**Hand-over after the visit: motor walking dog, build-it-yourself kit**

The customer is a consumer brand with a range of science kits for children of eight and over. They want a walking dog that a child builds and then drives from a hand control on a wire. We make it, they sell it: 100,000 kits a year.

What they asked for:

- It must look like a dog on four legs and walk on a table or smooth floor, forwards and backwards, at 60 mm/s or more, without hopping. It carries nothing.
- It stops when the child lets go. No wrong press may short the cells.
- It runs on two AA cells, 3 V. The child changes them without a tool.
- Their shops have a display lane. Standing or walking, the dog must stay within 150 mm long, 100 mm wide and 120 mm high.
- The hand control fits a child's hand: 90 × 40 × 30 mm at most. The wire is at least 0.6 m long.
- Dog, control and cells together weigh no more than 150 g.
- Children will hold the feet while the motor runs. Nothing may break.
- The child builds the dog at a table with one small screwdriver and no soldering. The hand control may arrive built.
- It must go with the rest of the range, which uses 2 mm rods and holes 5 mm apart, so that children can build on.
- Indoor use. EN 71-1 and EN 62115 apply.

The maker is a general contract toy factory. It has a toolroom, press shop, plastics moulding, blow moulding, die casting, turning, wire work, printing, sewing and assembly lines. Outside suppliers cover motors, electronics, fasteners, springs, cords, foam and packaging.

**Design reasoning**

## What walking asks of the drive

I plan on a 65 g dog and a 65 g hand box with cells. Both are estimates.

- **Lift.** About 53 g of the dog is lifted each step. On a 15 mm crank that takes 0.053 × 9.81 × 15 = 7.8 mN m.
- **Hopping.** The body leaves its support once the crank's acceleration exceeds gravity: √(9.81 / 0.015) = 25.6 rad/s, or 244 rpm.
- **Held feet.** The motor stalls against the mechanism. A spare motor from a shop may have a faster winding with 3.5 mN m at stall, so I size the drive for that.

## How a dog with stiff legs walks

| Choice | Option | Result |
|---|---|---|
| Gait | Four driven legs | Every leg needs its own linkage, and the dog must balance on the legs that are down |
| | **Four fixed legs, two skids carried round a circle** | Always stands on four feet or two long skids |
| Second crank axle | Turned by the skids alone | Can fall out of step at the two dead points of each turn |
| | **Geared to the first** | Stays in phase |
| 30:1 reduction | One gear pair | 8 teeth need 240: a 120 mm wheel at module 0.5 |
| | Worm, about 35% efficient | 7.8 / (30 × 0.35) = 0.74 mN m, above the motor's 0.55 rating |
| | **Two spur stages, 8:48 and 10:50** | 0.33 mN m at 80% |
| Direction switch | Slide switch | Stays on when released |
| | **Two sprung buttons** | Stops on release |

The axles lie 44.6 mm above the floor and the skids' soles 45.7 mm below the crank pins. The skids therefore carry the dog for just over half a turn. They lift it 16.1 mm and move it 2 × √(15² − 1.1²) = 29.9 mm.

The face puts the dog's weight about 4 mm ahead of the middle. Each skid is 95 mm long and set 5 mm forward. At its worst position it still reaches over 30 mm past the weight at either end.

## Slow enough not to hop

A 130-size motor with a 6 V winding runs at about 5,600 rpm on 3 V, so the cranks turn at 187 rpm unloaded. I expect about 175 walking and 190 on fresh cells. A winding that runs above 7,300 rpm on 3 V would make the dog hop.

At stall the current is 3 V / (6 + 1.3 Ω) = 0.41 A. At 4 mN m/A, less friction, that gives about 1.25 mN m, or 30 mN m at the cranks.

## Two axles from one pinion

The countershaft runs under the plate's middle. Its 10-tooth pinion stands between two 50-tooth gears and turns both the same way. The shafts are 15 mm apart along the dog and 3.2 mm in height, a 12° slope. At that slope both gears mesh with their axles' flats in line, so one gear serves both places. The flats also set the cranks.

With the fast motor stalled, and both cranks of the held skid sharing the load, each axle takes 3.5 × 30 × 0.8 / 2 = 42 mN m:

- **Gear tooth:** 42 / 12.5 = 3.4 N. On a 1.6 mm face, 3.4 / (1.6 × 0.5 × 0.3) = 14 MPa, easy for acetal.
- **Crank pins:** 2.8 N across each crank. If the skid is held at its sole, 5.6 N × 45.7 / 30 adds 8.5 N up or down.
- **Axle, at the start of its flat:** 8.5 N × 17.6 mm / 0.48 mm³ = about 310 MPa. That is close to what drawn soft steel bears. The fitted motor gives about 110 MPa.

The gears and cranks sit outside the 40 mm plate. Bracket, gear, crank, T-joint and cap stack out to 45.9 mm from the middle, which makes the dog 92 mm wide.

## Pieces, and what their processes ask

| Pieces | Material | Process | Effect on the shape |
|---|---|---|---|
| Body and face plate | ABS | Moulded | One 60 × 40 × 2.5 mm moulding for both, with a 5 mm boss behind each corner hole |
| Skids, cranks, T-joints, collars, pin caps | PP | Moulded | Tough round a pressed rod; the T-joint is also the foot |
| Gears and pinions | Acetal | Moulded | Hubs in one with the teeth |
| Legs, rods, axles, countershaft, crank pins | Cold-heading steel C10C, nickel | Cut and headed from wire | All 2 mm, knurled at press seats |
| Shaft brackets | Brass C260, nickel | Stamped | One shape with holes at both shaft heights |
| Motor strap, face brackets | Steel DC01, nickel | Stamped and bent | Constant-width strips; the strap also has a finger that hooks into the motor's end cap |
| Box case, lid, switch cover, buttons | ABS | Moulded | All but the buttons part at a seam 5 mm up |
| Switch leaves, plus spring | Spring steel | Stamped | Flat strip; only the leaves are folded |
| Minus bar | Brass C260 | Stamped | Flat |
| Cell contacts and link | Phosphor bronze | Stamped | Clip over ribs, no screws |
| Cell springs | Spring steel | Coiled | Soldered to their contacts |

At 100,000 kits a year every shape can have its own tool, and shared shapes save tools. Motor, screws, eyes, chenille tail, fuse and lead are bought.

## A switch that cannot short

Each motor wire ends on a spring leaf that rests against a minus bar. A button presses its leaf off the bar and onto a plus spring. One button gives forward, the other reverse. With none or both pressed, both motor wires sit at the same pole and the dog stops. A post in the cover takes the thumb's force at the end of the stroke.

A resettable fuse, 0.4 A hold and 0.8 A trip, guards against a short in the 0.7 m lead. The lead is hitched round the plate's rear bar and knotted inside the box, so a pull does not reach the solder.

## Building it in the right order

1. At the factory, press legs and feet in first, with the bare plate flat on the table as the stop. Then hitch the lead to the plate and solder it to the motor. The child starts at step 2.
2. Screw on the brackets, then the motor under its strap.
3. Slide in the axles with their gears; press on collars and cranks.
4. Hang the skids on the crank pins and cap them.
5. Slide in the countershaft and press on its pinion last, with the cranks up. The skids now hold both axles in phase.
6. Screw on the face upright, which leaves room for the driver, then bend it back 25°.

For new cells, only the snap lid opens. The switch stays covered.

## Check against the brief

| Target | Verdict |
|---|---|
| Looks like a dog, indoor use | Four legs, a face with two eyes and a tail are drawn; the buyer has yet to judge the look. Indoors, the plastics and nickelled metal need no seals |
| 60 mm/s both ways, no hop | Met by calculation: 175 × 29.9 / 60 = 87 mm/s without slip; 190 rpm against 244. Walking speed to be tested |
| Stops on release, no short | Met: a released leaf springs back to the minus bar, 0.6 mm clear of the plus spring, and a pressed one leaves the bar before it crosses that gap |
| Two AA cells, no tool | Met: two in series give 3 V, and a finger on the catch opens the lid |
| 150 × 100 × 120 mm | Met: about 130 × 92 × 106 with skids at full swing and body lifted |
| Control 90 × 40 × 30 mm | Met: about 79 × 33 × 24 |
| Wire 0.6 m | Met: about 0.66 m free between dog and box |
| 150 g | 130 g estimated; to be weighed |
| Held feet | Not yet shown. At the legs the fitted motor makes 24 MPa against ABS's 40, see below, but the screw holes can nearly double that at their edges. The drive is to be worked out and tested. A hard case is a skid held at its nose with the cranks level: 5.6 N × 67.5 / 30 = 12.6 N on the front pin, so 15 N on a gear tooth. That is 63 MPa with a fast motor, near acetal's limit, and about 22 MPa with the fitted one. The fast motor also bends the axle at 12.6 × 17.6 / 0.69 = 320 MPa and twists it. The flatted seats carry 12.6 × 15 = 189 N mm, or 67 with the fitted motor. Friction in the press fits holds roughly 25 to 70 N mm, and the flats in the plastic must bear the rest. The stalled motor's 0.41² × 6 = 1 W of heat needs a test too |
| One screwdriver, no soldering | No soldering: met. The lead is soldered to the motor after it is hitched to the plate, so the factory does both and ships plate, legs, feet, motor and control joined, in a bigger carton. One screwdriver: to be tested, as press fits of 25 to 70 N may be hard for a small child |
| 2 mm rods, 5 mm holes | Missed in one place: each bracket's shaft holes are 3.2 mm apart. The gears set that: can the buyer accept it? All plate holes keep to 5 mm; on a plate 37.5 mm wide the outer columns would stand 3.75 mm from the next |
| EN 71-1, EN 62115 | **Missed.** The gears are open and can catch fingers or hair. Each side needs a guard, shaped to clear the cranks and go on after the countershaft. The rest is to be tested |

Each leg stands 7.5 mm deep, in the plate and in a boss under its corner, at the cost of one flat side. The 2.5 mm plate alone would bear about 1 N sideways at a foot, and when a child holds a foot and a skid, the fitted motor pushes 30 / 15 = 2 N. That puts 2 × 53 / 5.2 = 20 N on the last 2 mm of the boss, or 5 MPa. It bends the plate's side bar at 2 × 53 / 4.5 = 24 MPa, where ABS bears about 40. A fast spare motor pushes 5.6 N, which makes 66 MPa and can bend or crack that corner. So can a knock of more than about 3 N. For 5.6 N the side bar needs at least 5.6 × 53 / 40 = 7.4 mm³, where it has 4.5. The fuse protects against a short, but may not open on a stalled motor.

## Still to do

The model that follows has no gear guards. All the items below hold up its release, and so do the tests named above.

1. Guard the gears. The guards must close them from outside, from below and from under the belly, yet pass the crank bosses and fit the 3 mm between the counter pinion and the crank pins' heads. How they part and where they are screwed on has to be worked out.
2. Ask the buyer about the brackets, and let eight-year-olds try the press fits.
3. Strengthen the plate's side bars, with a thicker plate or narrower windows, and count in the notch of the holes.
4. Work out the pressure on the flats at 67 N mm. For a fast motor, add a clutch that slips before the axle bends or the flats give way, or ask the buyer to allow only spares with the fitted winding.

design.py (build123d, millimetres) builds the pieces and their assembly, and ends with product, the parts list, where each made piece names the folder of its shop programs. Its other words: bodies: what moves as one, the first standing still; joins: how the copies of a body hold; joints: a tree, each at 0 in the pose drawn; stops: copies that meet at the end of a range; loops: pins that close a linkage; couples: gears, screws, belts and cables; cables: drawn only; order: each copy with the way it comes from, and how far; show: about six seconds of the product at work; bends: pressed aside as the other moves; in_place: wound, tied or threaded where it sits; yearly: how many are made in a year; spec: the ratings, loads, sizes and flows of such a product; turn: leaves its place by turning; drives: what moves each axis; balances: it walks, flies, swims or balances; tolerances: datums, sizes and fits that matter, by piece. Part 1 of 2:

FILE: design.py
"""Wired walking dog kit: a grid-plate body on four fixed legs, two geared crank axles, two skids and a hand box."""
from math import acos, atan2, cos, degrees, pi, radians, sin, tan

from build123d import *

# x runs across the dog to its left, y to its tail, z up.

UP = (Align.CENTER, Align.CENTER, Align.MIN)
DOWN = (Align.CENTER, Align.CENTER, Align.MAX)

# The kit's system: 2 mm rods, a 5 mm grid, tight and running holes
GRID = 5
ROD_D = 2
ROD_CHAMFER = 0.3
KNURL_D = 2.06  # over the crests of the fine straight knurl on every press seat; the rods are drawn plain
TIGHT = 1.98  # 0.08 under the knurl; a seat goes home with 25 to 70 N, and stretches a pinion by 1%
SEAT_BAND = 0.035  # each way on every press seat; the core pins are tuned to sample rods
SLIP = 2.02  # guides a rod ahead of its seat
SEAT_FLOOR, SEAT_VENT = 0.8, 1  # a rod's end stops on this floor, and shows through this hole
PILOT = 1.92  # of a 2.3 tapping screw
RUNNING = 2.2
SCREW_HOLE = 2.4
LEAD_IN = 0.3
DRAFT = 1
RIB_DRAFT = 0.5
BLANK_R = 0.5  # the corners of the motor strap and the face brackets
SHAFT_FLOAT, TEE_FLOAT = 0.3, 0.2  # on each side, with gears, collars and caps pressed home

# Grid plate, one moulding for body and face
PLATE_W, PLATE_L, PLATE_T, PLATE_R = 40, 60, 2.5, 1
PLATE_ROWS = 12
EDGE_COLUMN = 17.5
LEG_HOLE = 1.97  # the corner holes are eased, so that the legs don't crack them
LEG_BOSS_D, LEG_BOSS = 4.6, 5  # under each corner hole, to guide the leg ahead of its seat
END_ROW = (PLATE_ROWS - 1) * GRID / 2
LONG_WINDOW = (5, 13.75, -5, 25)  # x from, x to, y from, y to
SHORT_WINDOW = (5, 10.5, -24, -15)

# T-joint, which is also the foot; it runs dry on its pin, at 0.02 m/s and under 0.1 MPa
TEE_D, TEE_L = 5, 5
TEE_STEM_D, TEE_STEM = 4.9, 7.5
TEE_FLOOR = 1.8  # from the cross hole's axis to the socket's floor

# Legs and skids. Legs and feet are pressed in first, with the bare plate face down on the table, which stops all four flush.
# The plate alone would bear 1 N sideways at a foot, six times what walking asks; with its bosses it bears about 3 N
LEG_L = 50
SKID_ROD_L = 43
SKID_HOLES, SKID_W, SKID_H = 19, 6.4, 6.4
SKID_L = SKID_HOLES * GRID
SKID_AHEAD = 5  # the skid's middle, ahead of the middle of its two rods
SKID_DROP = 39.3  # from the crank pins to the skid's top
SKID_GROOVES, SKID_GROOVE_PITCH, SKID_GROOVE_DEPTH = 5, 20, 0.25  # vees in the left flank, where the kit's bar may be cut

# Shaft bracket; brass under its nickel, with a dab of grease, so that the steel shafts can run straight in it
BRACKET_T, BRACKET_W, BRACKET_BEND = 0.5, 10, 0.5
BRACKET_IN, BRACKET_OUT = 2.5, 3.2  # from the screws to the flange's edge and to the cheek's outside
BRACKET_SHOULDER, BRACKET_NOSE = 1.6, 2.2
BRACKET_BORE = 2.1  # lets the knurl through
COUNTER_DROP, AXLE_DROP = 4, 7.2  # shaft holes under the plate; at this 12 degree slope both axle gears mesh with their flats in line

# Gears: module 0.5, 8:48 and 10:50, 30:1 in all. The teeth are long: the contact ratios are 1.36 and 1.47 as drawn,
# and still 1.1 each with the shafts pushed apart by all the play of bores and screws.
MODULE, PRESSURE_ANGLE = 0.5, 20
MOTOR_TEETH, FIRST_TEETH = 8, 48
COUNTER_TEETH, AXLE_TEETH = 10, 50
MOTOR_FORM, FIRST_FORM = (0.7, 5.5, 3.25), (-0.95, 24.5, 22.2)  # shift with the backlash in it, tip and root diameters
COUNTER_FORM, AXLE_FORM = (0.75, 6.58, 4.2), (-0.15, 26.3, 23.8)
MOTOR_PINION_L, MOTOR_PINION_SEAT = 7.2, 4.5  # it reaches at least 2 mm past the first gear on either side
COUNTER_PINION_L, TOOTH_LEAD_IN = 6, 0.8
GEAR_FACE, GEAR_HUB_D, GEAR_BLEND, GEAR_BOSS = 1.6, 5, 0.5, 0.7
AXLE_GEAR_HUB, FIRST_GEAR_HUB = 1.5, 2.8
RATIO = FIRST_TEETH / MOTOR_TEETH * AXLE_TEETH / COUNTER_TEETH

# Shafts, cranks and pins
AXLE_Y, AXLE_L = 15, 67.5
AXLE_FLAT = 0.5  # a flat on the underside of each end clocks crank and gear
AXLE_SHOULDER = 1.2  # where the flat ends, inside the gear's hub or the collar, which stops on it
THROW = 15
CRANK_X = 34.25  # the arm's middle
CRANK_ARM_W, CRANK_ARM_T, CRANK_SLEEVE_W, CRANK_SLEEVE_FROM, CRANK_BLEND = 4.8, 4.4, 5.4, 6.5, 2
CRANK_BOSS_D, CRANK_BOSS_L, CRANK_KNOB_D, CRANK_KNOB_R = 4.6, 7.8, 5.4, 1.6
CRANK_GUIDE = 2  # round, ahead of the seat with the flat
CRANK_EYE_D, CRANK_EYE_L = 5, 5.6
PIN_L, PIN_HEAD_D, PIN_HEAD_H, PIN_HEAD_R = 13.5, 3.8, 0.9, 0.6
COLLAR_D, COLLAR_L, COLLAR_R = 4.8, 3.4, 0.4
CAP_BORE, CAP_DIMPLE = 1.95, 0.4  # the short seat is tighter

# 130 motor and its strap
MOTOR_D, MOTOR_FLATS, MOTOR_CAN_L, MOTOR_CAP_L, MOTOR_WALL = 20, 15, 20, 5, 0.5
MOTOR_BOSS_D, MOTOR_BOSS_H, MOTOR_REAR_D, MOTOR_REAR_H = 6, 1.6, 10, 2
MOTOR_BEARING_D, MOTOR_BEARING_SUNK = 4.6, 0.4
MOTOR_LANCE_W, MOTOR_LANCE_L, MOTOR_LANCE_Z = 2.8, 1.6, -3
MOTOR_CORNER, MOTOR_CAP_R, MOTOR_CAP_WALL = 2.8, 2.5, 2.2
MOTOR_SHAFT_OUT, MOTOR_SHAFT_L = 9.5, 37.5
MOTOR_FRONT_X = 15.2
MOTOR_TAB = (6, 8.2, -22.2)  # each solder tab's eye, in the motor's own axes
ARMATURE_D, ARMATURE_FROM, ARMATURE_L = 13, -6, 8
MOTOR_NOTCH_W, MOTOR_NOTCH_DEPTH, MOTOR_NOTCH_LAND = 2.8, 1.8, 1
STRAP_T, STRAP_W, STRAP_BEND, STRAP_CORNER, STRAP_WRAP = 0.3, 10, 0.3, 1.5, 40
STRAP_RISE, STRAP_R = 1.5, 6.3  # the legs run straight this far past the motor's axis, then curve in
FINGER_W, FINGER_OUT, FINGER_IN = 2.4, 0.75, 0.8  # on the rear leg: it hooks into the end cap's notch and places the motor
STRAP_SCREW_Y, STRAP_TIP_Y = 12.5, 15
STRAP_LIFT, STRAP_DIP = 0.2, 6  # the top starts above the can and dips by this angle, 0.4 into it

# Face
FACE_TILT = 25
FACE_STRIP_T, FACE_STRIP_W, FACE_STRIP_BEND = 0.8, 4.6, 1
FACE_FOOT, FACE_RISE = 11, 9.5  # from the bracket's corner to its two holes
FACE_STRIP_END = 2.4
FACE_SCREW_ROW = -2.5
EYE_D, EYE_BACK_T, EYE_DOME_D, EYE_DOME_H, EYE_FILM = 18, 0.7, 16.8, 3.4, 0.25
PUPIL_D, PUPIL_T, PUPIL_DROP = 10, 0.4, 2.7
EYE_X, EYE_Y = 11, -21.2

# Blunt tapping screws PB2.3. The short ones grip only a plate's 2.5 mm, good for about 140 N against 25 N in use,
# and their tips show beyond it; the long ones grip over two diameters in the hand box
SCREW_D, SCREW_PITCH, SCREW_HEAD_D, SCREW_HEAD_H = 2.3, 0.8, 4, 1.5
SCREW_L, BOX_SCREW_L, SCREW_TIP = 4, 6, 0.6

TAIL_D, TAIL_WIRE_D, TAIL_PILE, TAIL_TUFTS = 6, 1.8, 0.2, 40
TAIL_PATH = [(-0.5, 0.5, 3.2), (1.5, 6, 3.5), (6, 13, 4.6), (12.5, 19.5, 8.4), (15.4, 23.5, 13.2), (13, 26.5, 17.6), (7.4, 29.5, 19.3), (0, 32.5, 19)]

# Hand box; it lies on the floor with its head toward +y
BOX_AT = (-116, 22, 0)
BOX_W, BOX_L, BOX_R, BOX_EDGE, BOX_WALL = 32.5, 78, 5, 2.5, 1.4
BOX_SEAM, BOX_DECK, BOX_HEAD = 5, 17.6, 20.5
BOX_RAMP, CASE_DRAFT = (18.5, 22), 2
BOX_PLAY = 0.15
LID_END = 20  # the bottom is parted here: a screwed cover under the switch, and a lid over the cells
COVER_SCREW_X, COVER_SCREW_Y, PILLAR_D, COUNTERBORE_D = 12.4, 27.6, 6.4, 4.4
EAR_X, EAR_W, EAR_TOP, EAR_REACH, EAR_ROOT = 12.4, 1.3, 3.3, 2, 3.5  # two ears of the lid lie on the cover's floor
CATCH_W, CATCH_T, CATCH_TAPER, CATCH_ROOT, CATCH_SLIT = 4.8, 0.9, 0.15, 0.4, 1  # 8 mm long, it is strained 1.2% to open, and 1.8% at its stop
CATCH_Z, CATCH_TOP, CATCH_BARB, CATCH_PLAY = 9.4, 11.2, 0.5, 0.25
NOSE_W, NOSE_Z, NOSE_H, NOSE_OUT = 3.4, 7, 1.6, 0.9  # the finger presses the nose, which stands out beyond the pad
CATCH_PAD_W, CATCH_PAD_T, CATCH_PAD_TOP, CATCH_RELIEF = 8, 0.4, 15.4, 0.5
LIP_T, LIP_H = 1, 1.6
LEAD_NOTCH = (2.6, 1.4)
BUTTON_X, BUTTON_Y, BUTTON_D, BUTTON_OUT, BUTTON_WALL = 7.25, 31.8, 5.9, 3.5, 1
BUTTON_FLANGE_D, BUTTON_FLANGE_T, BUTTON_PIN_D = 7.6, 1, 1.5
BUTTON_HOLE, GUIDE_D, GUIDE_Z = 6.2, 8.3, 14.6
BUTTON_SLACK, BUTTON_TRAVEL = 0.4, 0.95  # free play up to the guide, and the stroke down to the cover's post
POST_X, POST_Y, POST_W, POST_T = 9.8, 30.6, 3.8, 1.5  # a post of the cover under each button's flange takes the thumb
WIRE_D, HANK_AT, HANK_R, HANK_TURNS = 1, (-92, 110), 26, 3  # the lead is 0.7 m long

# Cell bay for two AA cells (IEC LR6, 49.5 to 50.5 long)
CELL_D, CELL_L, CELL_X, CELL_Z, BAY_Y = 14.3, 50.3, 7.25, 8.8, -7.7
RIB_T, RIB_W, RIB_TIP, RIB_WING = 1.2, 24, 2.3, 7.2
CONTACT_T, CONTACT_W, CONTACT_BEND, CONTACT_BACK, CONTACT_FACE = 0.2, 9, 0.4, 4, 10
CONTACT_PINCH, CONTACT_FREE = 0.8, 3.5  # degrees: the back leg leans into the rib, and is bent further than it sits
PIP_D, PIP_H = 2.8, 0.4  # meets a cell's plus end, or centres a spring
TAG_W, TAG_L = 3, 3.2  # the solder tag stands clear of the rib
SPRING_WIRE, SPRING_D, SPRING_COILS, SPRING_FREE, SPRING_FITTED = 0.4, 4.6, 2, 4.8, 2.7  # 2.3 to 4.1 N on a cell
FUSE_D, FUSE_T, FUSE_PITCH, FUSE_LEAD_D, FUSE_Y, FUSE_Z = 7.4, 3, 5.1, 0.5, 24.6, 3.2

# Reversing switch
LEAF_T, LEAF_W, LEAF_BEND, LEAF_DROP = 0.3, 2.5, 1.2, 3.1
LEAF_FREE = 5.5  # degrees past its seat: a button moves at 1.2 N, switches at 1.8 N and is home at 3.1 N
LEAF_Z, LEAF_TIP_Y, LEAF_SCREW_X, LEAF_SCREW_Y = 10.2, 35.3, 2.8, 22.9
TAB_EDGE, TAB_BACK, TAB_FRONT, TAB_FOLD, TAB_SLANT = 1.9, 2.25, 3.5, 0.6, 1.4
TAB_RELIEF, TAB_RELIEF_R = 1.25, 0.6  # the slot beside the arm ends round, level with the screw, so that the leaf doesn't crack there
BAR_T, BAR_W, BAR_L, BAR_SCREW_Y, BAR_EYE_W, BAR_EYE_L = 0.4, 1.6, 24, 35, 6.6, 4.4
PLUS_T, PLUS_GAP, PLUS_SCREW_Y, PLUS_KEY = 0.15, 0.6, 29.2, 0.9
PLUS_BACK, PLUS_ARM, PLUS_FINGER, PLUS_REACH, PLUS_EYE = 3.6, 2.6, 3.4, 3.6, (4.2, 2.3)
PLUS_SOLDER, BAR_SOLDER_X, SOLDER_HOLE = (3.1, 1.2), -11, 0.8
BOSS_D, BOSS_HOLE_TOP, WEB_T, WEB_Z = 4.6, 19.5, 1.2, 13.5

# Places that follow from the sizes
BODY_TOP = TEE_D / 2 + TEE_FLOOR + LEG_L
BODY_UNDER = BODY_TOP - PLATE_T
MOTOR_Z = BODY_TOP + MOTOR_FLATS / 2
COUNTER_Z = BODY_UNDER - COUNTER_DROP
AXLE_Z = BODY_UNDER - AXLE_DROP
PIN_Z = AXLE_Z + THROW
HUB_X = EDGE_COLUMN + BRACKET_OUT + SHAFT_FLOAT
FLAT_L = AXLE_L / 2 - HUB_X - AXLE_SHOULDER
COUNTER_PINION_SEAT = COUNTER_PINION_L - SEAT_FLOOR
FIRST_GEAR_SEAT = FIRST_GEAR_HUB + GEAR_FACE + GEAR_BOSS - SEAT_FLOOR
COUNTERSHAFT_L = COUNTER_PINION_SEAT + 2 * HUB_X + FIRST_GEAR_SEAT
SKID_X = CRANK_X + CRANK_EYE_L / 2 + TEE_FLOAT + TEE_L / 2
SKID_SEAT = TEE_FLOOR + SKID_ROD_L - SKID_DROP
CAP_X = SKID_X + TEE_L / 2 + TEE_FLOAT
CAP_SEAT = CRANK_X - CRANK_EYE_L / 2 + PIN_L - CAP_X
BAY_HALF = (CELL_L + SPRING_FITTED + PIP_H) / 2
RIB_FACES = (BAY_Y - BAY_HALF - CONTACT_T, BAY_Y + BAY_HALF + CONTACT_T)
TAB_Z = LEAF_Z + LEAF_DROP
TAB_HOLE_X = BUTTON_X - LEAF_SCREW_X
PLUS_Z = LEAF_Z - LEAF_T - PLUS_GAP - PLUS_T
FLANGE_Z = GUIDE_Z - BUTTON_SLACK


def sind(angle):
    return sin(radians(angle))


def cosd(angle):
    return cos(radians(angle))


def tand(angle):
    return tan(radians(angle))


def polar(radius, angle):
    return Vector(radius * cosd(angle), radius * sind(angle))


def ends(part, axis=Axis.Z):
    """The edges of the lowest and the highest face."""
    groups = part.edges().group_by(axis)
    return groups[0] + groups[-1]


def circles(part, diameter):
    return part.edges().filter_by(GeomType.CIRCLE).filter_by(lambda e: abs(2 * e.radius - diameter) < 1e-4)


def bent_strip(start, heading, folds, last, thickness):
    """Side view of a strip. Its underside runs from start; a fold is (flat before it, angle, inside radius), + toward the top side."""
    point, stations = Vector(start), []
    for flat, angle, radius in [*folds, (last, 0, 0)]:
        stations.append((point, heading))
        point += polar(flat, heading)
        stations.append((point, heading))
        if angle:
            arm = radius + thickness if angle > 0 else -radius
            centre = point + polar(arm, heading + 90)
            stations.append((centre - polar(arm, heading + angle / 2 + 90), heading + angle / 2))
            heading += angle
            point = centre - polar(arm, heading + 90)
    sides = [[p + polar(t, h + 90) for p, h in stations] for t in (0, thickness)]
    with BuildSketch() as profile:
        with BuildLine():
            for side in sides:
                for k in range(0, len(side), 3):
                    Line(side[k], side[k + 1])
                    if k + 2 < len(side):
                        ThreePointArc(*side[k + 1:k + 4])
            Line(sides[0][0], sides[1][0])
            Line(sides[0][-1], sides[1][-1])
        make_face()
    return Plane.YZ * profile.sketch


def gear_outline(teeth, shift, tip_d, root_d):
    """Involute spur teeth, the first on +x."""
    pitch, tip, root = MODULE * teeth / 2, tip_d / 2, root_d / 2
    base = pitch * cosd(PRESSURE_ANGLE)
    thick = MODULE * (pi / 2 + 2 * shift * tand(PRESSURE_ANGLE))

    def half(radius):
        roll = acos(min(base / radius, 1))
        return degrees(thick / 2 / pitch + tand(PRESSURE_ANGLE) - radians(PRESSURE_ANGLE) - tan(roll) + roll)

    foot = max(base, root)
    flank = (foot, (foot + tip) / 2, tip)
    with BuildSketch() as outline:
        with BuildLine():
            for k in range(teeth):
                at, step = k * 360 / teeth, 360 / teeth
                for side in (-1, 1):
                    ThreePointArc(*[polar(r, at + side * half(r)) for r in flank])
                    if root < foot:
                        Line(polar(root, at + side * half(root)), polar(foot, at + side * half(foot)))
                ThreePointArc(polar(tip, at - half(tip)), polar(tip, at), polar(tip, at + half(tip)))
                ThreePointArc(polar(root, at + half(root)), polar(root, at + step / 2), polar(root, at + step - half(root)))
        make_face()
    return outline.sketch


def floored_seat(depth, through, bore=TIGHT, mouth=LEAD_IN):
    """The room for a rod that enters at z = 0 and stops on a floor."""
    with BuildPart() as room:
        Cylinder(bore / 2, depth, align=UP)
        Cylinder(SEAT_VENT / 2, through, align=UP)
        Cone(bore / 2 + mouth, bore / 2, LEAD_IN, align=UP)
    return room.part


def flatted_seat(guide, depth):
    """The room for an axle's end that enters at z = 0: a round guide, then the seat with its flat on -x."""
    with BuildPart() as room:
        with BuildSketch():
            Circle(TIGHT / 2)
            with Locations((AXLE_FLAT - TIGHT / 2, 0)):
                Rectangle(ROD_D, ROD_D, align=(Align.MAX, Align.CENTER), mode=Mode.SUBTRACT)
        extrude(amount=depth)
        Cylinder(SLIP / 2, guide, align=UP)
        Cone(SLIP / 2 + LEAD_IN, SLIP / 2, LEAD_IN, align=UP)
    return room.part


# ---------------------------------------------------------------- body, legs and skids

def grid_holes():
    columns = [s * x for s in (-1, 1) for x in (GRID / 2, 1.5 * GRID, 2.5 * GRID, EDGE_COLUMN)]
    rows = [k * GRID - END_ROW for k in range(PLATE_ROWS)]
    return [(x, y) for x in columns for y in rows
            if not any(x0 < abs(x) < x1 and y0 < y < y1 for x0, x1, y0, y1 in (LONG_WINDOW, SHORT_WINDOW))]


def make_grid_plate():
    with BuildPart() as plate:
        with BuildSketch():
            RectangleRounded(PLATE_W, PLATE_L, PLATE_R)
            for x0, x1, y0, y1 in (LONG_WINDOW, SHORT_WINDOW):
                with Locations([(s * (x0 + x1) / 2, (y0 + y1) / 2) for s in (-1, 1)]):
                    RectangleRounded(x1 - x0, y1 - y0, 0.4, mode=Mode.SUBTRACT)
        extrude(amount=PLATE_T, taper=DRAFT)
        fillet(plate.faces().sort_by(Axis.Z)[-1].outer_wire().edges(), 0.3)
        with Locations(grid_holes()):
            Cylinder(PILOT / 2, PLATE_T, align=UP, mode=Mode.SUBTRACT)
        with Locations([(x, y, -LEG_BOSS) for x, y in LEGS]):
            Cone(LEG_BOSS_D / 2 - LEG_BOSS * tand(DRAFT), LEG_BOSS_D / 2, LEG_BOSS, align=UP)
            Cylinder(SLIP / 2, LEG_BOSS, align=UP, mode=Mode.SUBTRACT)
            Cylinder(LEG_HOLE / 2, LEG_BOSS + PLATE_T, align=UP, mode=Mode.SUBTRACT)
            Cone(SLIP / 2 + LEAD_IN, SLIP / 2, LEAD_IN, align=UP, mode=Mode.SUBTRACT)
    return plate.part


def rod(length):
    with BuildPart() as part:
        Cylinder(ROD_D / 2, length, align=UP)
        chamfer(ends(part), ROD_CHAMFER)
    return part.part


def make_leg():
    return rod(LEG_L)


def make_skid_rod():
    return rod(SKID_ROD_L)


def make_axle():
    with BuildPart() as axle:
        add(rod(AXLE_L))
        with Locations([(AXLE_FLAT - ROD_D / 2, 0, z) for z in (0, AXLE_L - FLAT_L)]):
            Box(ROD_D, ROD_D, FLAT_L, align=(Align.MAX, Align.CENTER, Align.MIN), mode=Mode.SUBTRACT)
    return axle.part


def make_countershaft():
    return rod(COUNTERSHAFT_L)


def make_t_joint():
    """Cross hole along x, socket upward."""
    with BuildPart() as tee:
        Cylinder(TEE_D / 2, TEE_L, rotation=(0, 90, 0))
        chamfer(ends(tee, Axis.X), 0.2)
        Cylinder(TEE_STEM_D / 2, TEE_STEM, align=UP)
        fillet(tee.edges().group_by(Axis.Z)[-1], 0.3)
        Cylinder(RUNNING / 2, TEE_L, rotation=(0, 90, 0), mode=Mode.SUBTRACT)
        with Locations((0, 0, TEE_FLOOR)):
            Cylinder(TIGHT / 2, TEE_STEM, align=UP, mode=Mode.SUBTRACT)
        chamfer(circles(tee, TIGHT).sort_by(Axis.Z)[-1], LEAD_IN)
    return tee.part


def skid_seats():
    """The two holes that take the rods."""
    return [SKID_AHEAD - AXLE_Y, SKID_AHEAD + AXLE_Y]


def make_skid():
    """Parted at half height; narrow and wide holes alternate."""
    holes = [(k - SKID_HOLES // 2) * GRID for k in range(SKID_HOLES)]
    drawn = SKID_SEAT - SKID_H / 2  # a seat grips over half the bar's height, and is drawn above that
    seat = floored_seat(SKID_SEAT, SKID_H, mouth=LEAD_IN / 2) + Cone(TIGHT / 2 + drawn * tand(RIB_DRAFT), TIGHT / 2, drawn, align=UP)
    with BuildPart() as skid:
        with BuildSketch():
            RectangleRounded(SKID_W, SKID_L, 0.4)
        extrude(amount=SKID_H / 2, both=True, taper=RIB_DRAFT)
        fillet(ends(skid), 0.3)
        with BuildSketch():
            with Locations((SKID_W / 2, GRID / 2)), GridLocations(0, SKID_GROOVE_PITCH, 1, SKID_GROOVES):
                RegularPolygon(SKID_GROOVE_DEPTH, 4)
        extrude(amount=SKID_H / 2, both=True, taper=-RIB_DRAFT, mode=Mode.SUBTRACT)
        with Locations([(0, y) for y in holes[1::2] if y not in skid_seats()]):  # straight in the upper half, and drawn below it
            Cylinder(PILOT / 2, SKID_H / 2, align=UP, mode=Mode.SUBTRACT)
            Cone(PILOT / 2 + SKID_H / 2 * tand(DRAFT), PILOT / 2, SKID_H / 2, align=DOWN, mode=Mode.SUBTRACT)
        with Locations([(0, y) for y in holes[::2]]):
            Cone(RUNNING / 2 + SKID_H * tand(DRAFT), RUNNING / 2, SKID_H, mode=Mode.SUBTRACT)
        add([Pos(0, y, SKID_H / 2) * Rot(180, 0, 0) * seat for y in skid_seats()], mode=Mode.SUBTRACT)
    return skid.part


def bracket_folds():
    reach = BRACKET_BEND + BRACKET_T
    return [(BRACKET_IN + BRACKET_OUT - reach, -90, BRACKET_BEND)], AXLE_DROP + BRACKET_NOSE - reach


def make_shaft_bracket():
    """Flange under z = 0 with the screws on the x axis; the cheek hangs at +y and has a hole for either shaft."""
    with BuildPart() as bracket:
        extrude(bent_strip((-BRACKET_IN, -BRACKET_T), 0, *bracket_folds(), BRACKET_T), BRACKET_W / 2, both=True)
        with BuildSketch(Plane.XZ):
            with Locations((0, -BRACKET_SHOULDER / 2)):
                Rectangle(BRACKET_W, BRACKET_SHOULDER)
            Polygon(*[(s * x, -z) for s in (1, -1) for x, z in bracket_flank()[::s]], align=None)
            with Locations((0, -AXLE_DROP)):
                Circle(BRACKET_NOSE)
            with Locations((0, -COUNTER_DROP), (0, -AXLE_DROP)):
                Circle(BRACKET_BORE / 2, mode=Mode.SUBTRACT)
        extrude(amount=BRACKET_W, both=True, mode=Mode.INTERSECT)
        fillet(bracket.edges().filter_by(Axis.Z).group_by(Axis.Y)[0], BRACKET_BEND)
        with GridLocations(GRID, 0, 2, 1):
            Cylinder(SCREW_HOLE / 2, 2 * BRACKET_T, mode=Mode.SUBTRACT)
    return bracket.part


def bracket_flank():
    """From the cheek's shoulder to where its edge meets the round nose: (x, depth under the plate)."""
    shoulder, nose = Vector(BRACKET_W / 2, BRACKET_SHOULDER), Vector(0, AXLE_DROP)
    way = shoulder - nose
    touch = nose + polar(BRACKET_NOSE, degrees(atan2(way.Y, way.X) + acos(BRACKET_NOSE / way.length)))
    return [(shoulder.X, shoulder.Y), (touch.X, touch.Y)]


# ---------------------------------------------------------------- drive

def make_motor_pinion():
    with BuildPart() as pinion:
        extrude(gear_outline(MOTOR_TEETH, *MOTOR_FORM), MOTOR_PINION_L, dir=(0, 0, 1))
        add(floored_seat(MOTOR_PINION_SEAT, MOTOR_PINION_L, mouth=LEAD_IN / 2), mode=Mode.SUBTRACT)
    return pinion.part


def make_counter_pinion():
    """Its teeth are bevelled at the end that enters between the axle gears."""
    start = COUNTER_FORM[1] / 2 - TOOTH_LEAD_IN
    with BuildPart() as pinion:
        extrude(gear_outline(COUNTER_TEETH, *COUNTER_FORM), COUNTER_PINION_L, dir=(0, 0, 1))
        Cone(start, start + COUNTER_PINION_L, COUNTER_PINION_L, align=UP, mode=Mode.INTERSECT)
        add(floored_seat(COUNTER_PINION_SEAT, COUNTER_PINION_L), mode=Mode.SUBTRACT)
    return pinion.part


def wheel(teeth, form, hub, seat):
    """The hub stands on z = 0 and bears on the bracket."""
    with BuildPart() as part:
        Cylinder(GEAR_HUB_D / 2, hub + GEAR_FACE + GEAR_BOSS, align=UP)
        extrude(Plane.XY.offset(hub) * gear_outline(teeth, *form), GEAR_FACE, dir=(0, 0, 1))
        fillet(circles(part, GEAR_HUB_D).sort_by(Axis.Z)[1], GEAR_BLEND)
        add(seat, mode=Mode.SUBTRACT)
    return part.part


def make_first_gear():
    return wheel(FIRST_TEETH, FIRST_FORM, FIRST_GEAR_HUB, floored_seat(FIRST_GEAR_SEAT, FIRST_GEAR_SEAT + SEAT_FLOOR))


def make_axle_gear():
    return wheel(AXLE_TEETH, AXLE_FORM, AXLE_GEAR_HUB, flatted_seat(AXLE_SHOULDER, AXLE_GEAR_HUB + GEAR_FACE + GEAR_BOSS))


def sleeve(seat):
    with BuildPart() as part:
        Cylinder(COLLAR_D / 2, COLLAR_L, align=UP)
        fillet(ends(part), COLLAR_R)
        add(seat, mode=Mode.SUBTRACT)
    return part.part


def make_collar():
    return sleeve(flatted_seat(AXLE_SHOULDER, COLLAR_L))


def make_pin_cap():
    with BuildPart() as cap:
        add(sleeve(floored_seat(CAP_SEAT, COLLAR_L, CAP_BORE)))
        chamfer(circles(cap, SEAT_VENT).sort_by(Axis.Z)[-1], CAP_DIMPLE)
    return cap.part


def make_crank():
    """The axle enters from -x; the arm rises along z to the pin's eye."""
    with BuildPart() as crank:
        for z, width in ((0, CRANK_ARM_W), (CRANK_SLEEVE_FROM, CRANK_ARM_W), (CRANK_SLEEVE_FROM + CRANK_BLEND, CRANK_SLEEVE_W), (THROW, CRANK_SLEEVE_W)):
            with BuildSketch(Plane.XY.offset(z)):
                Ellipse(width / 2, CRANK_ARM_T / 2)
        loft(ruled=True)
        with BuildSketch() as knob:
            Rectangle(CRANK_EYE_L, CRANK_KNOB_D / 2, align=(Align.CENTER, Align.MIN))
            fillet(knob.vertices().group_by(Axis.Y)[-1], CRANK_KNOB_R)
        revolve(axis=Axis.X)
        with BuildSketch(Plane.YZ):
            Circle(CRANK_BOSS_D / 2)
        extrude(amount=-CRANK_BOSS_L)
        with BuildSketch(Plane.YZ):
            with Locations((0, THROW)):
                Circle(CRANK_EYE_D / 2)
        extrude(amount=CRANK_EYE_L / 2, both=True)
        with BuildSketch(Plane.YZ):
            with Locations((0, THROW)):
                Circle(TIGHT / 2)
        extrude(amount=CRANK_EYE_L / 2, both=True, mode=Mode.SUBTRACT)
        with Locations(Plane((-CRANK_EYE_L / 2, 0, THROW), z_dir=(1, 0, 0))):
            Cone(TIGHT / 2 + LEAD_IN, TIGHT / 2, LEAD_IN, align=UP, mode=Mode.SUBTRACT)
        mouth = Plane((-CRANK_BOSS_L, 0, 0), x_dir=(0, 0, 1), z_dir=(1, 0, 0))
        add(mouth * flatted_seat(CRANK_GUIDE, AXLE_L / 2 - CRANK_X + CRANK_BOSS_L), mode=Mode.SUBTRACT)  # the axle's end stops on its floor
    return crank.part


def make_crank_pin():
    with BuildPart() as pin:
        Cylinder(PIN_HEAD_D / 2, PIN_HEAD_H, align=DOWN)
        fillet(pin.edges().group_by(Axis.Z)[0], PIN_HEAD_R)
        Cylinder(ROD_D / 2, PIN_L, align=UP)
        chamfer(pin.edges().group_by(Axis.Z)[-1], ROD_CHAMFER)
    return pin.part


def strap_folds():
    radius, turn = STRAP_R, 90 - STRAP_WRAP
    foot = STRAP_TIP_Y - MOTOR_D / 2 - STRAP_T - STRAP_BEND
    side = MOTOR_FLATS / 2 + STRAP_RISE - STRAP_T - STRAP_BEND
    slant = (MOTOR_FLATS / 2 + STRAP_LIFT - STRAP_RISE - radius * sind(STRAP_WRAP) - STRAP_CORNER * (1 - sind(STRAP_WRAP))) / cosd(STRAP_WRAP)
    half_top = MOTOR_D / 2 - radius + (radius - STRAP_CORNER) * cosd(STRAP_WRAP) - slant * sind(STRAP_WRAP)
    dip = (half_top - (2 * STRAP_CORNER + STRAP_T) * sind(STRAP_DIP)) / cosd(STRAP_DIP)
    return [(foot, 90, STRAP_BEND), (side, -STRAP_WRAP, radius), (slant, -turn - STRAP_DIP, STRAP_CORNER), (dip, 2 * STRAP_DIP, STRAP_CORNER),
            (dip, -turn - STRAP_DIP, STRAP_CORNER), (slant, -STRAP_WRAP, radius), (side, 90, STRAP_BEND)], foot


def finger_folds():
    return [(FINGER_OUT, -90, STRAP_BEND)], FINGER_IN


def make_motor_strap():
    """Its four screws draw the dipped top down on the can. The finger and the cap's terminal block keep the motor from sliding."""
    leg = Plane((-STRAP_W / 2, MOTOR_D / 2, MOTOR_FLATS / 2), x_dir=(0, 0, -1), z_dir=(0, 1, 0))
    finger = leg * bent_strip((0, 0), 0, *finger_folds(), STRAP_T)
    with BuildPart() as strap:
        extrude(bent_strip((-STRAP_TIP_Y, 0), 0, *strap_folds(), STRAP_T), STRAP_W / 2, both=True)
        corners = strap.edges().filter_by(Axis.Z).group_by(Axis.Y)
        fillet(corners[0] + corners[-1], BLANK_R)
        extrude(finger, FINGER_W / 2, both=True)
        with GridLocations(GRID, 2 * STRAP_SCREW_Y, 2, 2):
            Cylinder(SCREW_HOLE / 2, STRAP_T, align=UP, mode=Mode.SUBTRACT)
    return strap.part


# The motor's own axes: its front on z = 0, its shaft along +z, its tabs on +y

def motor_section(inset=0.0):
    with BuildSketch() as section:
        Circle(MOTOR_D / 2 - inset)
        Rectangle(MOTOR_D, MOTOR_FLATS - 2 * inset, mode=Mode.INTERSECT)
        fillet(section.vertices(), MOTOR_CORNER - inset)
    return section.sketch


def make_motor_can():
    with BuildPart() as can:
        extrude(motor_section(), MOTOR_CAN_L, dir=(0, 0, -1))
        fillet(can.edges().group_by(Axis.Z)[-1], 1)
        extrude(Plane.XY.offset(-MOTOR_WALL) * motor_section(MOTOR_WALL), MOTOR_CAN_L, dir=(0, 0, -1), mode=Mode.SUBTRACT)
        Cylinder(MOTOR_BOSS_D / 2, MOTOR_BOSS_H, align=UP)
        fillet(can.edges().group_by(Axis.Z)[-1], 0.4)
        Cylinder(ROD_D / 2 + 0.03, 2 * MOTOR_BOSS_H, mode=Mode.SUBTRACT)
        with Locations((0, 0, MOTOR_BOSS_H)):  # the bearing lies sunk in its boss
            Cylinder(MOTOR_BEARING_D / 2, MOTOR_BEARING_SUNK, align=DOWN, mode=Mode.SUBTRACT)
        with Locations((0, 0, MOTOR_LANCE_Z)):  # each flank is open where it is lanced to stop a magnet
            Box(MOTOR_D, MOTOR_LANCE_W, MOTOR_LANCE_L, mode=Mode.SUBTRACT)
    return can.part


def make_motor_magnet():
    with BuildPart() as magnet:
        with BuildSketch(Plane.XY.offset(ARMATURE_FROM + 2)):
            Circle(MOTOR_D / 2 - MOTOR_WALL)
            Circle(ARMATURE_D / 2 + 0.5, mode=Mode.SUBTRACT)
            Rectangle(MOTOR_D, MOTOR_FLATS - 5, align=(Align.MIN, Align.CENTER), mode=Mode.INTERSECT)
        extrude(amount=-ARMATURE_L - 4)
    return magnet.part


def make_motor_cap():
    back = -MOTOR_CAN_L - MOTOR_CAP_L
    with BuildPart() as cap:
        extrude(Plane.XY.offset(-MOTOR_CAN_L) * motor_section(), MOTOR_CAP_L, dir=(0, 0, -1))
        fillet(cap.edges().group_by(Axis.Z)[0], MOTOR_CAP_R)
        with BuildSketch(Plane.XY.offset(back)):
            Circle(MOTOR_REAR_D / 2)
            with Locations((0, MOTOR_REAR_D * 0.4)):
                Rectangle(MOTOR_REAR_D, MOTOR_REAR_D, align=(Align.CENTER, Align.MIN), mode=Mode.SUBTRACT)
        extrude(amount=-MOTOR_REAR_H)
        fillet(cap.edges().group_by(Axis.Z)[0], 0.5)
        with Locations((0, MOTOR_FLATS / 2, MOTOR_TAB[2])):  # terminal block
            Box(8, 2, 3)
        extrude(Plane.XY.offset(-MOTOR_CAN_L) * motor_section(MOTOR_CAP_WALL), MOTOR_CAP_L - 1.5, dir=(0, 0, -1), mode=Mode.SUBTRACT)
        with Locations([(s * MOTOR_D / 2, 0, -MOTOR_CAN_L - MOTOR_NOTCH_LAND) for s in (-1, 1)]):  # a notch in each flank
            Box(2 * MOTOR_NOTCH_DEPTH, MOTOR_NOTCH_W, MOTOR_CAP_L - MOTOR_NOTCH_LAND, align=DOWN, mode=Mode.SUBTRACT)
        with Locations((0, 2.6, back - MOTOR_REAR_H)):
            Box(4.4, 0.7, 1.6, mode=Mode.SUBTRACT)
        with Locations((0, 0, back)):
            Cylinder(ROD_D / 2 + 0.03, 3 * MOTOR_REAR_H, mode=Mode.SUBTRACT)
        add(make_motor_brush(), mode=Mode.SUBTRACT)
        add(mirror(make_motor_brush(), Plane.YZ, mode=Mode.PRIVATE), mode=Mode.SUBTRACT)
    return cap.part


def make_motor_brush():
    """A leaf that bears on the commutator, in one with its solder tab."""
    x, y, z = MOTOR_TAB
    with BuildPart() as brush:
        with Locations((1.8, y, z)):
            Box(0.2, y + 1.5, 1.6, align=(Align.MIN, Align.MAX, Align.CENTER))
            Box(x - 0.6, 0.2, 1.6, align=(Align.MIN, Align.MAX, Align.CENTER))
        with Locations((x, y, z)):
            Cylinder(0.4, 1, rotation=(90, 0, 0), mode=Mode.SUBTRACT)
    return brush.part


def make_motor_rotor():
    """Shaft, three-pole stack and commutator."""
    with BuildPart() as rotor:
        with Locations((0, 0, MOTOR_SHAFT_OUT)):
            Cylinder(ROD_D / 2, MOTOR_SHAFT_L, align=DOWN)
        chamfer(ends(rotor), ROD_CHAMFER)
        with BuildSketch(Plane.XY.offset(ARMATURE_FROM)):
            Circle(ARMATURE_D / 2)
            Circle(ARMATURE_D / 2 - 1, mode=Mode.SUBTRACT)
            with PolarLocations(ARMATURE_D / 2, 3, 60):
                Rectangle(4, 2, mode=Mode.SUBTRACT)
            with PolarLocations(0, 3):
                Rectangle(ARMATURE_D / 2 - 0.5, 1.8, align=(Align.MIN, Align.CENTER))
            Circle(2)
        extrude(amount=-ARMATURE_L)
        with Locations((0, 0, -MOTOR_CAN_L - MOTOR_CAP_L + 1.65)):
            Cylinder(1.77, 5, align=UP)
        with Locations((0, 0, -MOTOR_WALL - 0.15)):
            Cylinder(1.6, 2, align=DOWN)
    return rotor.part


def make_motor_coil():
    with BuildPart() as coil:
        with BuildSketch(Plane.YZ.offset(2)):
            with Locations((0, ARMATURE_FROM - ARMATURE_L / 2)):
                RectangleRounded(5.2, ARMATURE_L + 4.4, 2.2)
                Rectangle(1.8, ARMATURE_L, mode=Mode.SUBTRACT)
        extrude(amount=2.7)
    return coil.part


# ---------------------------------------------------------------- face and tail

def face_bracket_folds():
    setback = (FACE_STRIP_BEND + FACE_STRIP_T) * tand((90 + FACE_TILT) / 2)
    return [(FACE_FOOT + FACE_STRIP_END - setback, 90 + FACE_TILT, FACE_STRIP_BEND)], FACE_RISE + FACE_STRIP_END - setback


def face_bracket(tilt):
    """Stamped square, and bent back by the tilt once it is screwed on. The foot lies on z = 0 with its hole at the origin."""
    ((foot, angle, radius),), upright = face_bracket_folds()
    upright += radians(FACE_TILT - tilt) * (radius + FACE_STRIP_T / 2)
    reach = radius + FACE_STRIP_T
    eye = Vector(foot - FACE_STRIP_END, reach) + polar(reach, tilt) + polar(upright - FACE_STRIP_END, 90 + tilt)
    with BuildPart() as bracket:
        extrude(bent_strip((-FACE_STRIP_END, 0), 0, [(foot, 90 + tilt, radius)], upright, FACE_STRIP_T), FACE_STRIP_W / 2, both=True)
        short = bracket.edges().filter_by(lambda e: abs(e.length - FACE_STRIP_T) < 1e-4)
        fillet(short.group_by(Axis.Y)[0] + short.group_by(Axis.Z)[-1], BLANK_R)
        with Locations(Plane.XY, Plane((0, eye.X, eye.Y), z_dir=(0, cosd(tilt), sind(tilt)))):
            Cylinder(SCREW_HOLE / 2, 3 * FACE_STRIP_T, mode=Mode.SUBTRACT)
    return bracket.part


def make_face_bracket():
    return face_bracket(FACE_TILT)


def make_eye_back():
    with BuildPart() as back:
        Cylinder(EYE_D / 2, EYE_BACK_T, align=UP)
    return back.part


def make_eye_dome():
    outer, inner = EYE_DOME_D / 2, EYE_DOME_D / 2 - EYE_FILM
    with BuildPart() as dome:
        with BuildSketch(Plane.XZ):
            Ellipse(outer, EYE_DOME_H)
            Rectangle(EYE_D, 2 * EYE_FILM)
            Ellipse(inner, EYE_DOME_H - EYE_FILM, mode=Mode.SUBTRACT)
            Rectangle(EYE_D, EYE_D, align=Align.MIN, mode=Mode.INTERSECT)
        revolve(axis=Axis.Z)
    return dome.part


def make_pupil():
    with BuildPart() as pupil:
        Cylinder(PUPIL_D / 2, PUPIL_T, align=UP)
    return pupil.part


def make_tail():
    """The origin is the top of its hole; the bare wire is wound through that hole and round the plate's edge."""
    edge, under = PLATE_L / 2 - END_ROW + TAIL_WIRE_D / 2, -PLATE_T - TAIL_WIRE_D / 2
    with BuildPart() as tail:
        with BuildLine():
            spine = Spline(*TAIL_PATH)
        tufts = []
        for k in range(TAIL_TUFTS + 1):  # the pile stands out in a twist of tufts
            along = k / TAIL_TUFTS
            plane = Plane(spine @ along, x_dir=(spine % along).cross(Vector(0, -1, 1)), z_dir=spine % along)
            swell = min(1, 0.5 + 0.35 * min(k, TAIL_TUFTS - k))
            rim = [polar(swell * (TAIL_D / 2 + TAIL_PILE * sind(3 * a + 130 * k)), a) for a in range(0, 360, 30)]
            tufts.append(plane * Face(Wire([Edge.make_spline(rim, periodic=True)])))
        loft(tufts, ruled=True)
        with BuildLine(Plane.YZ) as loop:
            FilletPolyline((0, TAIL_WIRE_D), (0, under), (edge, under), (edge, 2 * TAIL_WIRE_D), radius=1)
        with BuildSketch(Plane.XY.offset(TAIL_WIRE_D)):
            Circle(TAIL_WIRE_D / 2)
        sweep(path=loop.wires()[0])
        with Locations((0, 0, TAIL_D / 2)):  # the knot
            Sphere(TAIL_D / 2)
    return tail.part


def tapping_screw(length):
    with BuildPart() as screw:
        Cylinder(SCREW_HEAD_D / 2, SCREW_HEAD_H, align=UP)
        fillet(screw.edges().group_by(Axis.Z)[-1], 0.8)
        Cylinder(SCREW_D / 2, length, align=DOWN)
        chamfer(screw.edges().group_by(Axis.Z)[0], SCREW_TIP)
        with BuildSketch(Plane.XY.offset(SCREW_HEAD_H)):
            Rectangle(2.2, 0.5)
            Rectangle(0.5, 2.2)
        extrude(amount=-1, mode=Mode.SUBTRACT)
    return screw.part


def make_screw():
    return tapping_screw(SCREW_L)


def make_box_screw():
    return tapping_screw(BOX_SCREW_L)


# ---------------------------------------------------------------- hand box

def case_body(inset):
    """The case from the seam up, inset from its outside."""
    lean = inset * tan(atan2(BOX_HEAD - BOX_DECK, BOX_RAMP[1] - BOX_RAMP[0]) / 2)
    with BuildPart() as body:
        with BuildSketch(Plane.XY.offset(BOX_SEAM)):
            RectangleRounded(BOX_W - 2 * inset, BOX_L - 2 * inset, BOX_R - inset)
        extrude(amount=BOX_HEAD, taper=CASE_DRAFT)
        with BuildSketch(Plane.YZ) as side:
            Polygon((-BOX_L, 0), (BOX_L, 0), (BOX_L, BOX_HEAD - inset), (BOX_RAMP[1] + lean, BOX_HEAD - inset),
                    (BOX_RAMP[0] + lean, BOX_DECK - inset), (-BOX_L, BOX_DECK - inset), align=None)
            ramp = side.vertices().filter_by(lambda v: abs(v.X) < BOX_L / 2).sort_by(Axis.X)
            fillet(ramp[0], BOX_EDGE + inset)
            fillet(side.vertices().sort_by_distance(ramp[1])[0], BOX_EDGE + 1 - inset)
        extrude(amount=BOX_W, both=True, mode=Mode.INTERSECT)
        top = body.faces().filter_by(lambda f: f.normal_at().Z > 0.5)
        rim = [e for e in top.edges() if sum(e in f.edges() for f in top) == 1]
        fillet(rim, BOX_EDGE - inset)
    return body.part


def lid_body(inset):
    with BuildPart() as body:
        with BuildSketch(Plane.XY.offset(BOX_SEAM)):
            RectangleRounded(BOX_W - 2 * inset, BOX_L - 2 * inset, BOX_R - inset)
        extrude(amount=inset - BOX_SEAM, taper=DRAFT)
        fillet(body.edges().group_by(Axis.Z)[0], BOX_EDGE - inset)
    return body.part


def end_wall(z, inset):
    """Where the tail wall lies at that height, inset from its outside."""
    return -BOX_L / 2 + inset + (z - BOX_SEAM) * tand(CASE_DRAFT)


def catch_window():
    """Its sill holds the two barbs."""
    with BuildPart() as window:
        with Locations((0, end_wall(CATCH_TOP, BOX_WALL + BOX_PLAY), CATCH_Z - CATCH_PLAY)):
            Box(CATCH_W + 2 * CATCH_SLIT, BOX_R, CATCH_TOP - CATCH_Z + 2 * CATCH_PLAY, align=(Align.CENTER, Align.MAX, Align.MIN))
    return window.part


def catch_way():
    """A recess behind the pad for the catch's head, and a gap in the sill that lets the nose out"""
    with BuildPart() as way:
        with BuildSketch(Plane.XY.offset(BOX_SEAM)):
            with Locations((0, end_wall(BOX_SEAM, BOX_WALL - CATCH_RELIEF))):
                Rectangle(CATCH_W + 2 * CATCH_SLIT + 2 * BOX_PLAY, BOX_WALL, align=(Align.CENTER, Align.MIN))
                Rectangle(NOSE_W + 4 * BOX_PLAY, 2 * BOX_WALL + 2 * CATCH_PAD_T, align=(Align.CENTER, Align.CENTER))
        extrude(amount=CATCH_Z - CATCH_PLAY - BOX_SEAM, taper=CASE_DRAFT)
    return way.part


def case_fittings():
    """Ribs, bosses and button guides, all drawn toward the seam"""
    key_y = PLUS_SCREW_Y - PLUS_BACK + PLUS_KEY - 0.2
    with BuildPart() as fittings:
        with BuildSketch(Plane.XY.offset(RIB_TIP)):
            with Locations((0, RIB_FACES[0] - RIB_T / 2), (0, RIB_FACES[1] + RIB_T / 2)):
                Rectangle(BOX_W, RIB_T)
        extrude(amount=BOX_HEAD, taper=-RIB_DRAFT)
        chamfer(fittings.edges().group_by(Axis.Z)[0].filter_by(Axis.X), LEAD_IN)
        with BuildSketch(Plane.XY.offset(RIB_WING)):  # higher up, the ribs reach the side walls; here they clear the lid
            with GridLocations(RIB_W + BOX_W, 0, 2, 1):
                Rectangle(BOX_W, BOX_L)
        extrude(amount=-RIB_WING, taper=-DRAFT, mode=Mode.SUBTRACT)
        for x, y, z, _ in switch_screws():
            with BuildSketch(Plane.XY.offset(z)):
                with Locations((x, y)):
                    Circle(BOSS_D / 2)
                    if y == LEAF_SCREW_Y:  # joined to the rib
                        Rectangle(BOSS_D, y - RIB_FACES[1] - RIB_T / 2, align=(Align.CENTER, Align.MAX))
            extrude(amount=BOX_HEAD - z, taper=-DRAFT)
        for x, y in cover_screws():  # joined to the side wall, and higher up to the button's guide
            with BuildSketch(Plane.XY.offset(BOX_SEAM)):
                with Locations((2 * x, y)):
                    SlotCenterToCenter(2 * abs(x), BOSS_D)
            extrude(amount=BOX_HEAD, taper=-RIB_DRAFT)
            with BuildSketch(Plane.XY.offset(GUIDE_Z + 1)):
                SlotCenterPoint(((x + x * BUTTON_X / COVER_SCREW_X) / 2, (y + BUTTON_Y) / 2), (x, y), BOSS_D - BOX_WALL)
            extrude(amount=BOX_HEAD, taper=-RIB_DRAFT)
        for z, to in ((PLUS_Z - 1, key_y), (WEB_Z, BAR_SCREW_Y)):  # a web ties the bosses, parts the leaves and keys the plus spring
            with BuildSketch(Plane.XY.offset(z)):
                with Locations((0, to)):
                    Rectangle(WEB_T, to - RIB_FACES[1] - RIB_T / 2, align=(Align.CENTER, Align.MAX))
            extrude(amount=BOX_HEAD - z, taper=-RIB_DRAFT)
        with BuildSketch(Plane.XY.offset(GUIDE_Z)):
            with Locations([(s * BUTTON_X, BUTTON_Y) for s in (-1, 1)]):
                Circle(GUIDE_D / 2)
        extrude(amount=BOX_HEAD - GUIDE_Z, taper=-RIB_DRAFT)
    return fittings.part


def switch_screws():
    """The face of each boss, and the thickness of what is screwed to it."""
    return [(LEAF_SCREW_X, LEAF_SCREW_Y, TAB_Z, LEAF_T), (-LEAF_SCREW_X, LEAF_SCREW_Y, TAB_Z, LEAF_T),
            (0, BAR_SCREW_Y, LEAF_Z + BAR_T, BAR_T), (0, PLUS_SCREW_Y, PLUS_Z + PLUS_T, PLUS_T)]


def cover_screws():
    return [(s * COVER_SCREW_X, COVER_SCREW_Y) for s in (-1, 1)]

def make_box_case():
    under = Pos(0, 0, BOX_SEAM) * Box(BOX_W, BOX_L, BOX_SEAM, align=DOWN)
    fittings = case_fittings() & (case_body(BOX_WALL / 2) + under)
    with BuildPart() as pad:  # arched, round the catch
        with BuildSketch(Plane.XY.offset(BOX_SEAM)):
            with Locations((0, -BOX_L / 2 - CATCH_PAD_T)):
                Rectangle(CATCH_PAD_W, BOX_WALL + CATCH_PAD_T, align=(Align.CENTER, Align.MIN))
        extrude(amount=BOX_DECK - BOX_SEAM, taper=CASE_DRAFT)
        with BuildSketch(Plane.XZ):
            with Locations((0, CATCH_PAD_TOP - CATCH_PAD_W / 2)):
                Circle(CATCH_PAD_W / 2)
                Rectangle(CATCH_PAD_W, CATCH_PAD_TOP, align=(Align.CENTER, Align.MAX))
        extrude(amount=BOX_L, mode=Mode.INTERSECT)
    with BuildPart() as case:
        add(case_body(0))
        add(pad.part)
        add(case_body(BOX_WALL), mode=Mode.SUBTRACT)
        add(fittings)
        with Locations([(s * BUTTON_X, BUTTON_Y, GUIDE_Z) for s in (-1, 1)]):
            Cone(BUTTON_HOLE / 2, BUTTON_HOLE / 2 - BOX_HEAD * tand(RIB_DRAFT), BOX_HEAD, align=UP, mode=Mode.SUBTRACT)
        for x, y, z in [boss[:3] for boss in switch_screws()] + [(x, y, BOX_SEAM) for x, y in cover_screws()]:
            depth = BOSS_HOLE_TOP - z - (z == BOX_SEAM) * BOX_WALL
            with Locations((x, y, z)):
                Cone(PILOT / 2, PILOT / 2 - depth * tand(DRAFT), depth, align=UP, mode=Mode.SUBTRACT)
                Cone(PILOT / 2 + LEAD_IN, PILOT / 2 - LEAD_IN, 2 * LEAD_IN, align=UP, mode=Mode.SUBTRACT)
        add([catch_window(), catch_way()], mode=Mode.SUBTRACT)
        with Locations((0, BOX_L / 2, BOX_SEAM)):
            Box(LEAD_NOTCH[0], 2.6 * BOX_WALL, LEAD_NOTCH[1], align=UP, mode=Mode.SUBTRACT)
    return case.part


def catch_face():
    """The outside of the catch's arm."""
    return end_wall(CATCH_Z, BOX_WALL - CATCH_RELIEF) + BOX_PLAY


def catch_opening():
    """The lid's wall is open round the arm, so that it can bend and its head needs no slide"""
    with BuildPart() as opening:
        with BuildSketch(Plane.XY.offset(CATCH_Z)):
            with Locations((0, catch_face() + CATCH_T + CATCH_TAPER + BOX_PLAY)):
                Rectangle(CATCH_W + 2 * CATCH_SLIT, BOX_R, align=(Align.CENTER, Align.MAX))
        extrude(amount=-CATCH_Z, taper=-RIB_DRAFT)
    return opening.part


def catch_arm():
    """A tapered arm whose head has a barb on each side of the nose. The cell rib behind it is its stop."""
    face, back = catch_face(), catch_face() + CATCH_T
    barb, nose = face - BOX_PLAY - CATCH_BARB, end_wall(NOSE_Z, -CATCH_PAD_T) - NOSE_OUT
    lean, head_w = CATCH_Z * tand(RIB_DRAFT), CATCH_W + 2 * CATCH_SLIT - 4 * BOX_PLAY
    root = back + CATCH_TAPER + CATCH_ROOT
    profiles = [
        (CATCH_W, [(face - lean, 0), (root, 0), (root, BOX_WALL), (back + CATCH_TAPER, BOX_WALL + CATCH_ROOT), (back, CATCH_Z), (face, CATCH_Z)]),
        (head_w, [(barb, CATCH_Z), (back, CATCH_Z), (back, CATCH_TOP), (face, CATCH_TOP), (barb, CATCH_Z + 0.4)]),
        (NOSE_W, [(nose, NOSE_Z), (face + lean, NOSE_Z), (face + lean, CATCH_TOP), (face, CATCH_TOP), (nose, NOSE_Z + NOSE_H)])]
    with BuildPart() as arm:
        for width, corners in profiles:
            with BuildSketch(Plane.YZ):
                Polygon(*corners, align=None)
            extrude(amount=width / 2, both=True)
    return arm.part


def corner_arcs(outer, inner, short=0.0):
    """What lies between two insets from the box's outline, in its four corners."""
    with BuildSketch() as arcs:
        RectangleRounded(BOX_W - 2 * outer, BOX_L - 2 * outer, BOX_R - outer)
        RectangleRounded(BOX_W - 2 * inner, BOX_L - 2 * inner, BOX_R - inner, mode=Mode.SUBTRACT)
        Rectangle(BOX_W - 2 * (BOX_R - short), BOX_L, mode=Mode.SUBTRACT)
        Rectangle(BOX_W, BOX_L - 2 * (BOX_R - short), mode=Mode.SUBTRACT)
    return arcs.sketch


def bottom_shell():
    """Lid and cover as one, with a lip in each corner that locates the case"""
    lip = BOX_WALL + BOX_PLAY
    with BuildPart() as shell:
        add(lid_body(0))
        add(lid_body(BOX_WALL), mode=Mode.SUBTRACT)
        for face in corner_arcs(LIP_T, lip + LIP_T + 0.1).faces():
            extrude(Pos(0, 0, LIP_T) * face, BOX_SEAM - LIP_T, dir=(0, 0, 1), taper=DRAFT)
        extrude(Plane.XY.offset(BOX_SEAM) * corner_arcs(lip, lip + LIP_T, 0.1), LIP_H, dir=(0, 0, 1))
    return shell.part


def make_box_lid():
    """Its ears are hooked over the cover's floor, and it is swung shut."""
    edge, under, tip = LID_END - BOX_PLAY, BOX_WALL + BOX_PLAY, LID_END + EAR_REACH
    beyond = Box(BOX_W, 2 * BOX_L, BOX_SEAM, align=UP) - lid_body(0)
    with BuildPart() as lid:
        add(bottom_shell())
        split(bisect_by=Plane.XZ.offset(-edge))
        with BuildSketch(*[Plane.YZ.offset(s * (EAR_X + EAR_W / 2)) for s in (-1, 1)]):
            Polygon((edge - EAR_ROOT, BOX_WALL / 2), (edge, BOX_WALL / 2), (edge, under), (tip - 2 * LEAD_IN, under), (tip, under + 2 * LEAD_IN),
                    (tip, EAR_TOP), (edge - EAR_ROOT / 2, EAR_TOP), (edge - EAR_ROOT, BOX_WALL), align=None)
        extrude(amount=EAR_W / 2, both=True)
        add(catch_opening(), mode=Mode.SUBTRACT)
        add(catch_arm() - beyond)
    return lid.part


def make_switch_cover():
    """It stays on while the cells are changed: it stops the buttons, shuts the lead's notch and keeps the cell contacts on their rib."""
    post_top, pillar_end = FLANGE_Z - BUTTON_FLANGE_T - BUTTON_TRAVEL, POST_Y + POST_T + BOX_PLAY - PILLAR_D / 2
    with BuildPart() as fittings:
        with BuildSketch(Plane.XY.offset(BOX_SEAM)):
            with Locations([(x, (y + pillar_end) / 2) for x, y in cover_screws()]):
                SlotCenterToCenter(pillar_end - COVER_SCREW_Y, PILLAR_D, rotation=90)
        extrude(amount=-BOX_SEAM, taper=-DRAFT)
        add(lid_body(0.3), mode=Mode.INTERSECT)
        with BuildSketch(Plane.XY.offset(post_top)):
            with GridLocations(2 * POST_X + POST_W, 0, 2, 1), Locations((0, POST_Y + POST_T / 2)):
                Rectangle(POST_W, POST_T)
        extrude(amount=BOX_WALL / 2 - post_top, taper=-RIB_DRAFT)
    with BuildPart() as cover:
        add(bottom_shell())
        split(bisect_by=Plane.XZ.offset(-LID_END), keep=Keep.BOTTOM)
        add(fittings.part)
        with Locations(cover_screws()):
            Cone(COUNTERBORE_D / 2 + BOX_SEAM * tand(DRAFT), COUNTERBORE_D / 2, BOX_SEAM - BOX_WALL, align=UP, mode=Mode.SUBTRACT)
            Cylinder(SCREW_HOLE / 2 + 0.05, BOX_SEAM, align=UP, mode=Mode.SUBTRACT)
    return cover.part


def make_button():
    """The flange's top lies on z = 0; the pin stands on the leaf."""
    high = BOX_HEAD + BUTTON_OUT - FLANGE_Z
    with BuildPart() as button:
        with BuildSketch():
            Circle(BUTTON_D / 2)
        extrude(amount=high, taper=RIB_DRAFT)
        fillet(button.edges().group_by(Axis.Z)[-1], 0.6)
        Cylinder(BUTTON_FLANGE_D / 2, BUTTON_FLANGE_T, align=DOWN)
        with BuildSketch(Plane.XY.offset(-BUTTON_FLANGE_T)):
            Circle(BUTTON_D / 2 - BUTTON_WALL + 0.05)
        extrude(amount=high + BUTTON_FLANGE_T - BUTTON_WALL, taper=RIB_DRAFT, mode=Mode.SUBTRACT)
        with BuildSketch(Plane.XY.offset(LEAF_Z - FLANGE_Z)):
            Circle(BUTTON_PIN_D / 2)
        extrude(amount=high + FLANGE_Z - LEAF_Z - BUTTON_WALL / 2, taper=-RIB_DRAFT)
    return button.part


def contact_folds():
    """The hairpin over the rib, and the face that the cell meets."""
    return [(CONTACT_BACK - CONTACT_BEND, -90 - CONTACT_PINCH, CONTACT_BEND), (RIB_T - 2 * CONTACT_BEND, -90, CONTACT_BEND)], CONTACT_FACE - CONTACT_BEND


def contact_start():
    """The end of the back leg, as (y, z)."""
    return Vector(RIB_T - CONTACT_BEND, CONTACT_BEND) + polar(CONTACT_BEND, CONTACT_PINCH) + polar(CONTACT_BACK - CONTACT_BEND, 90 + CONTACT_PINCH)


def tag_fold():
    return TAG_L, 90 + CONTACT_PINCH, CONTACT_BEND


def tag_tip():
    """The end of the tag's upper face, as (y, z)."""
    reach = CONTACT_BEND + CONTACT_T
    return contact_start() + polar(reach, CONTACT_PINCH) + Vector(TAG_L, reach)
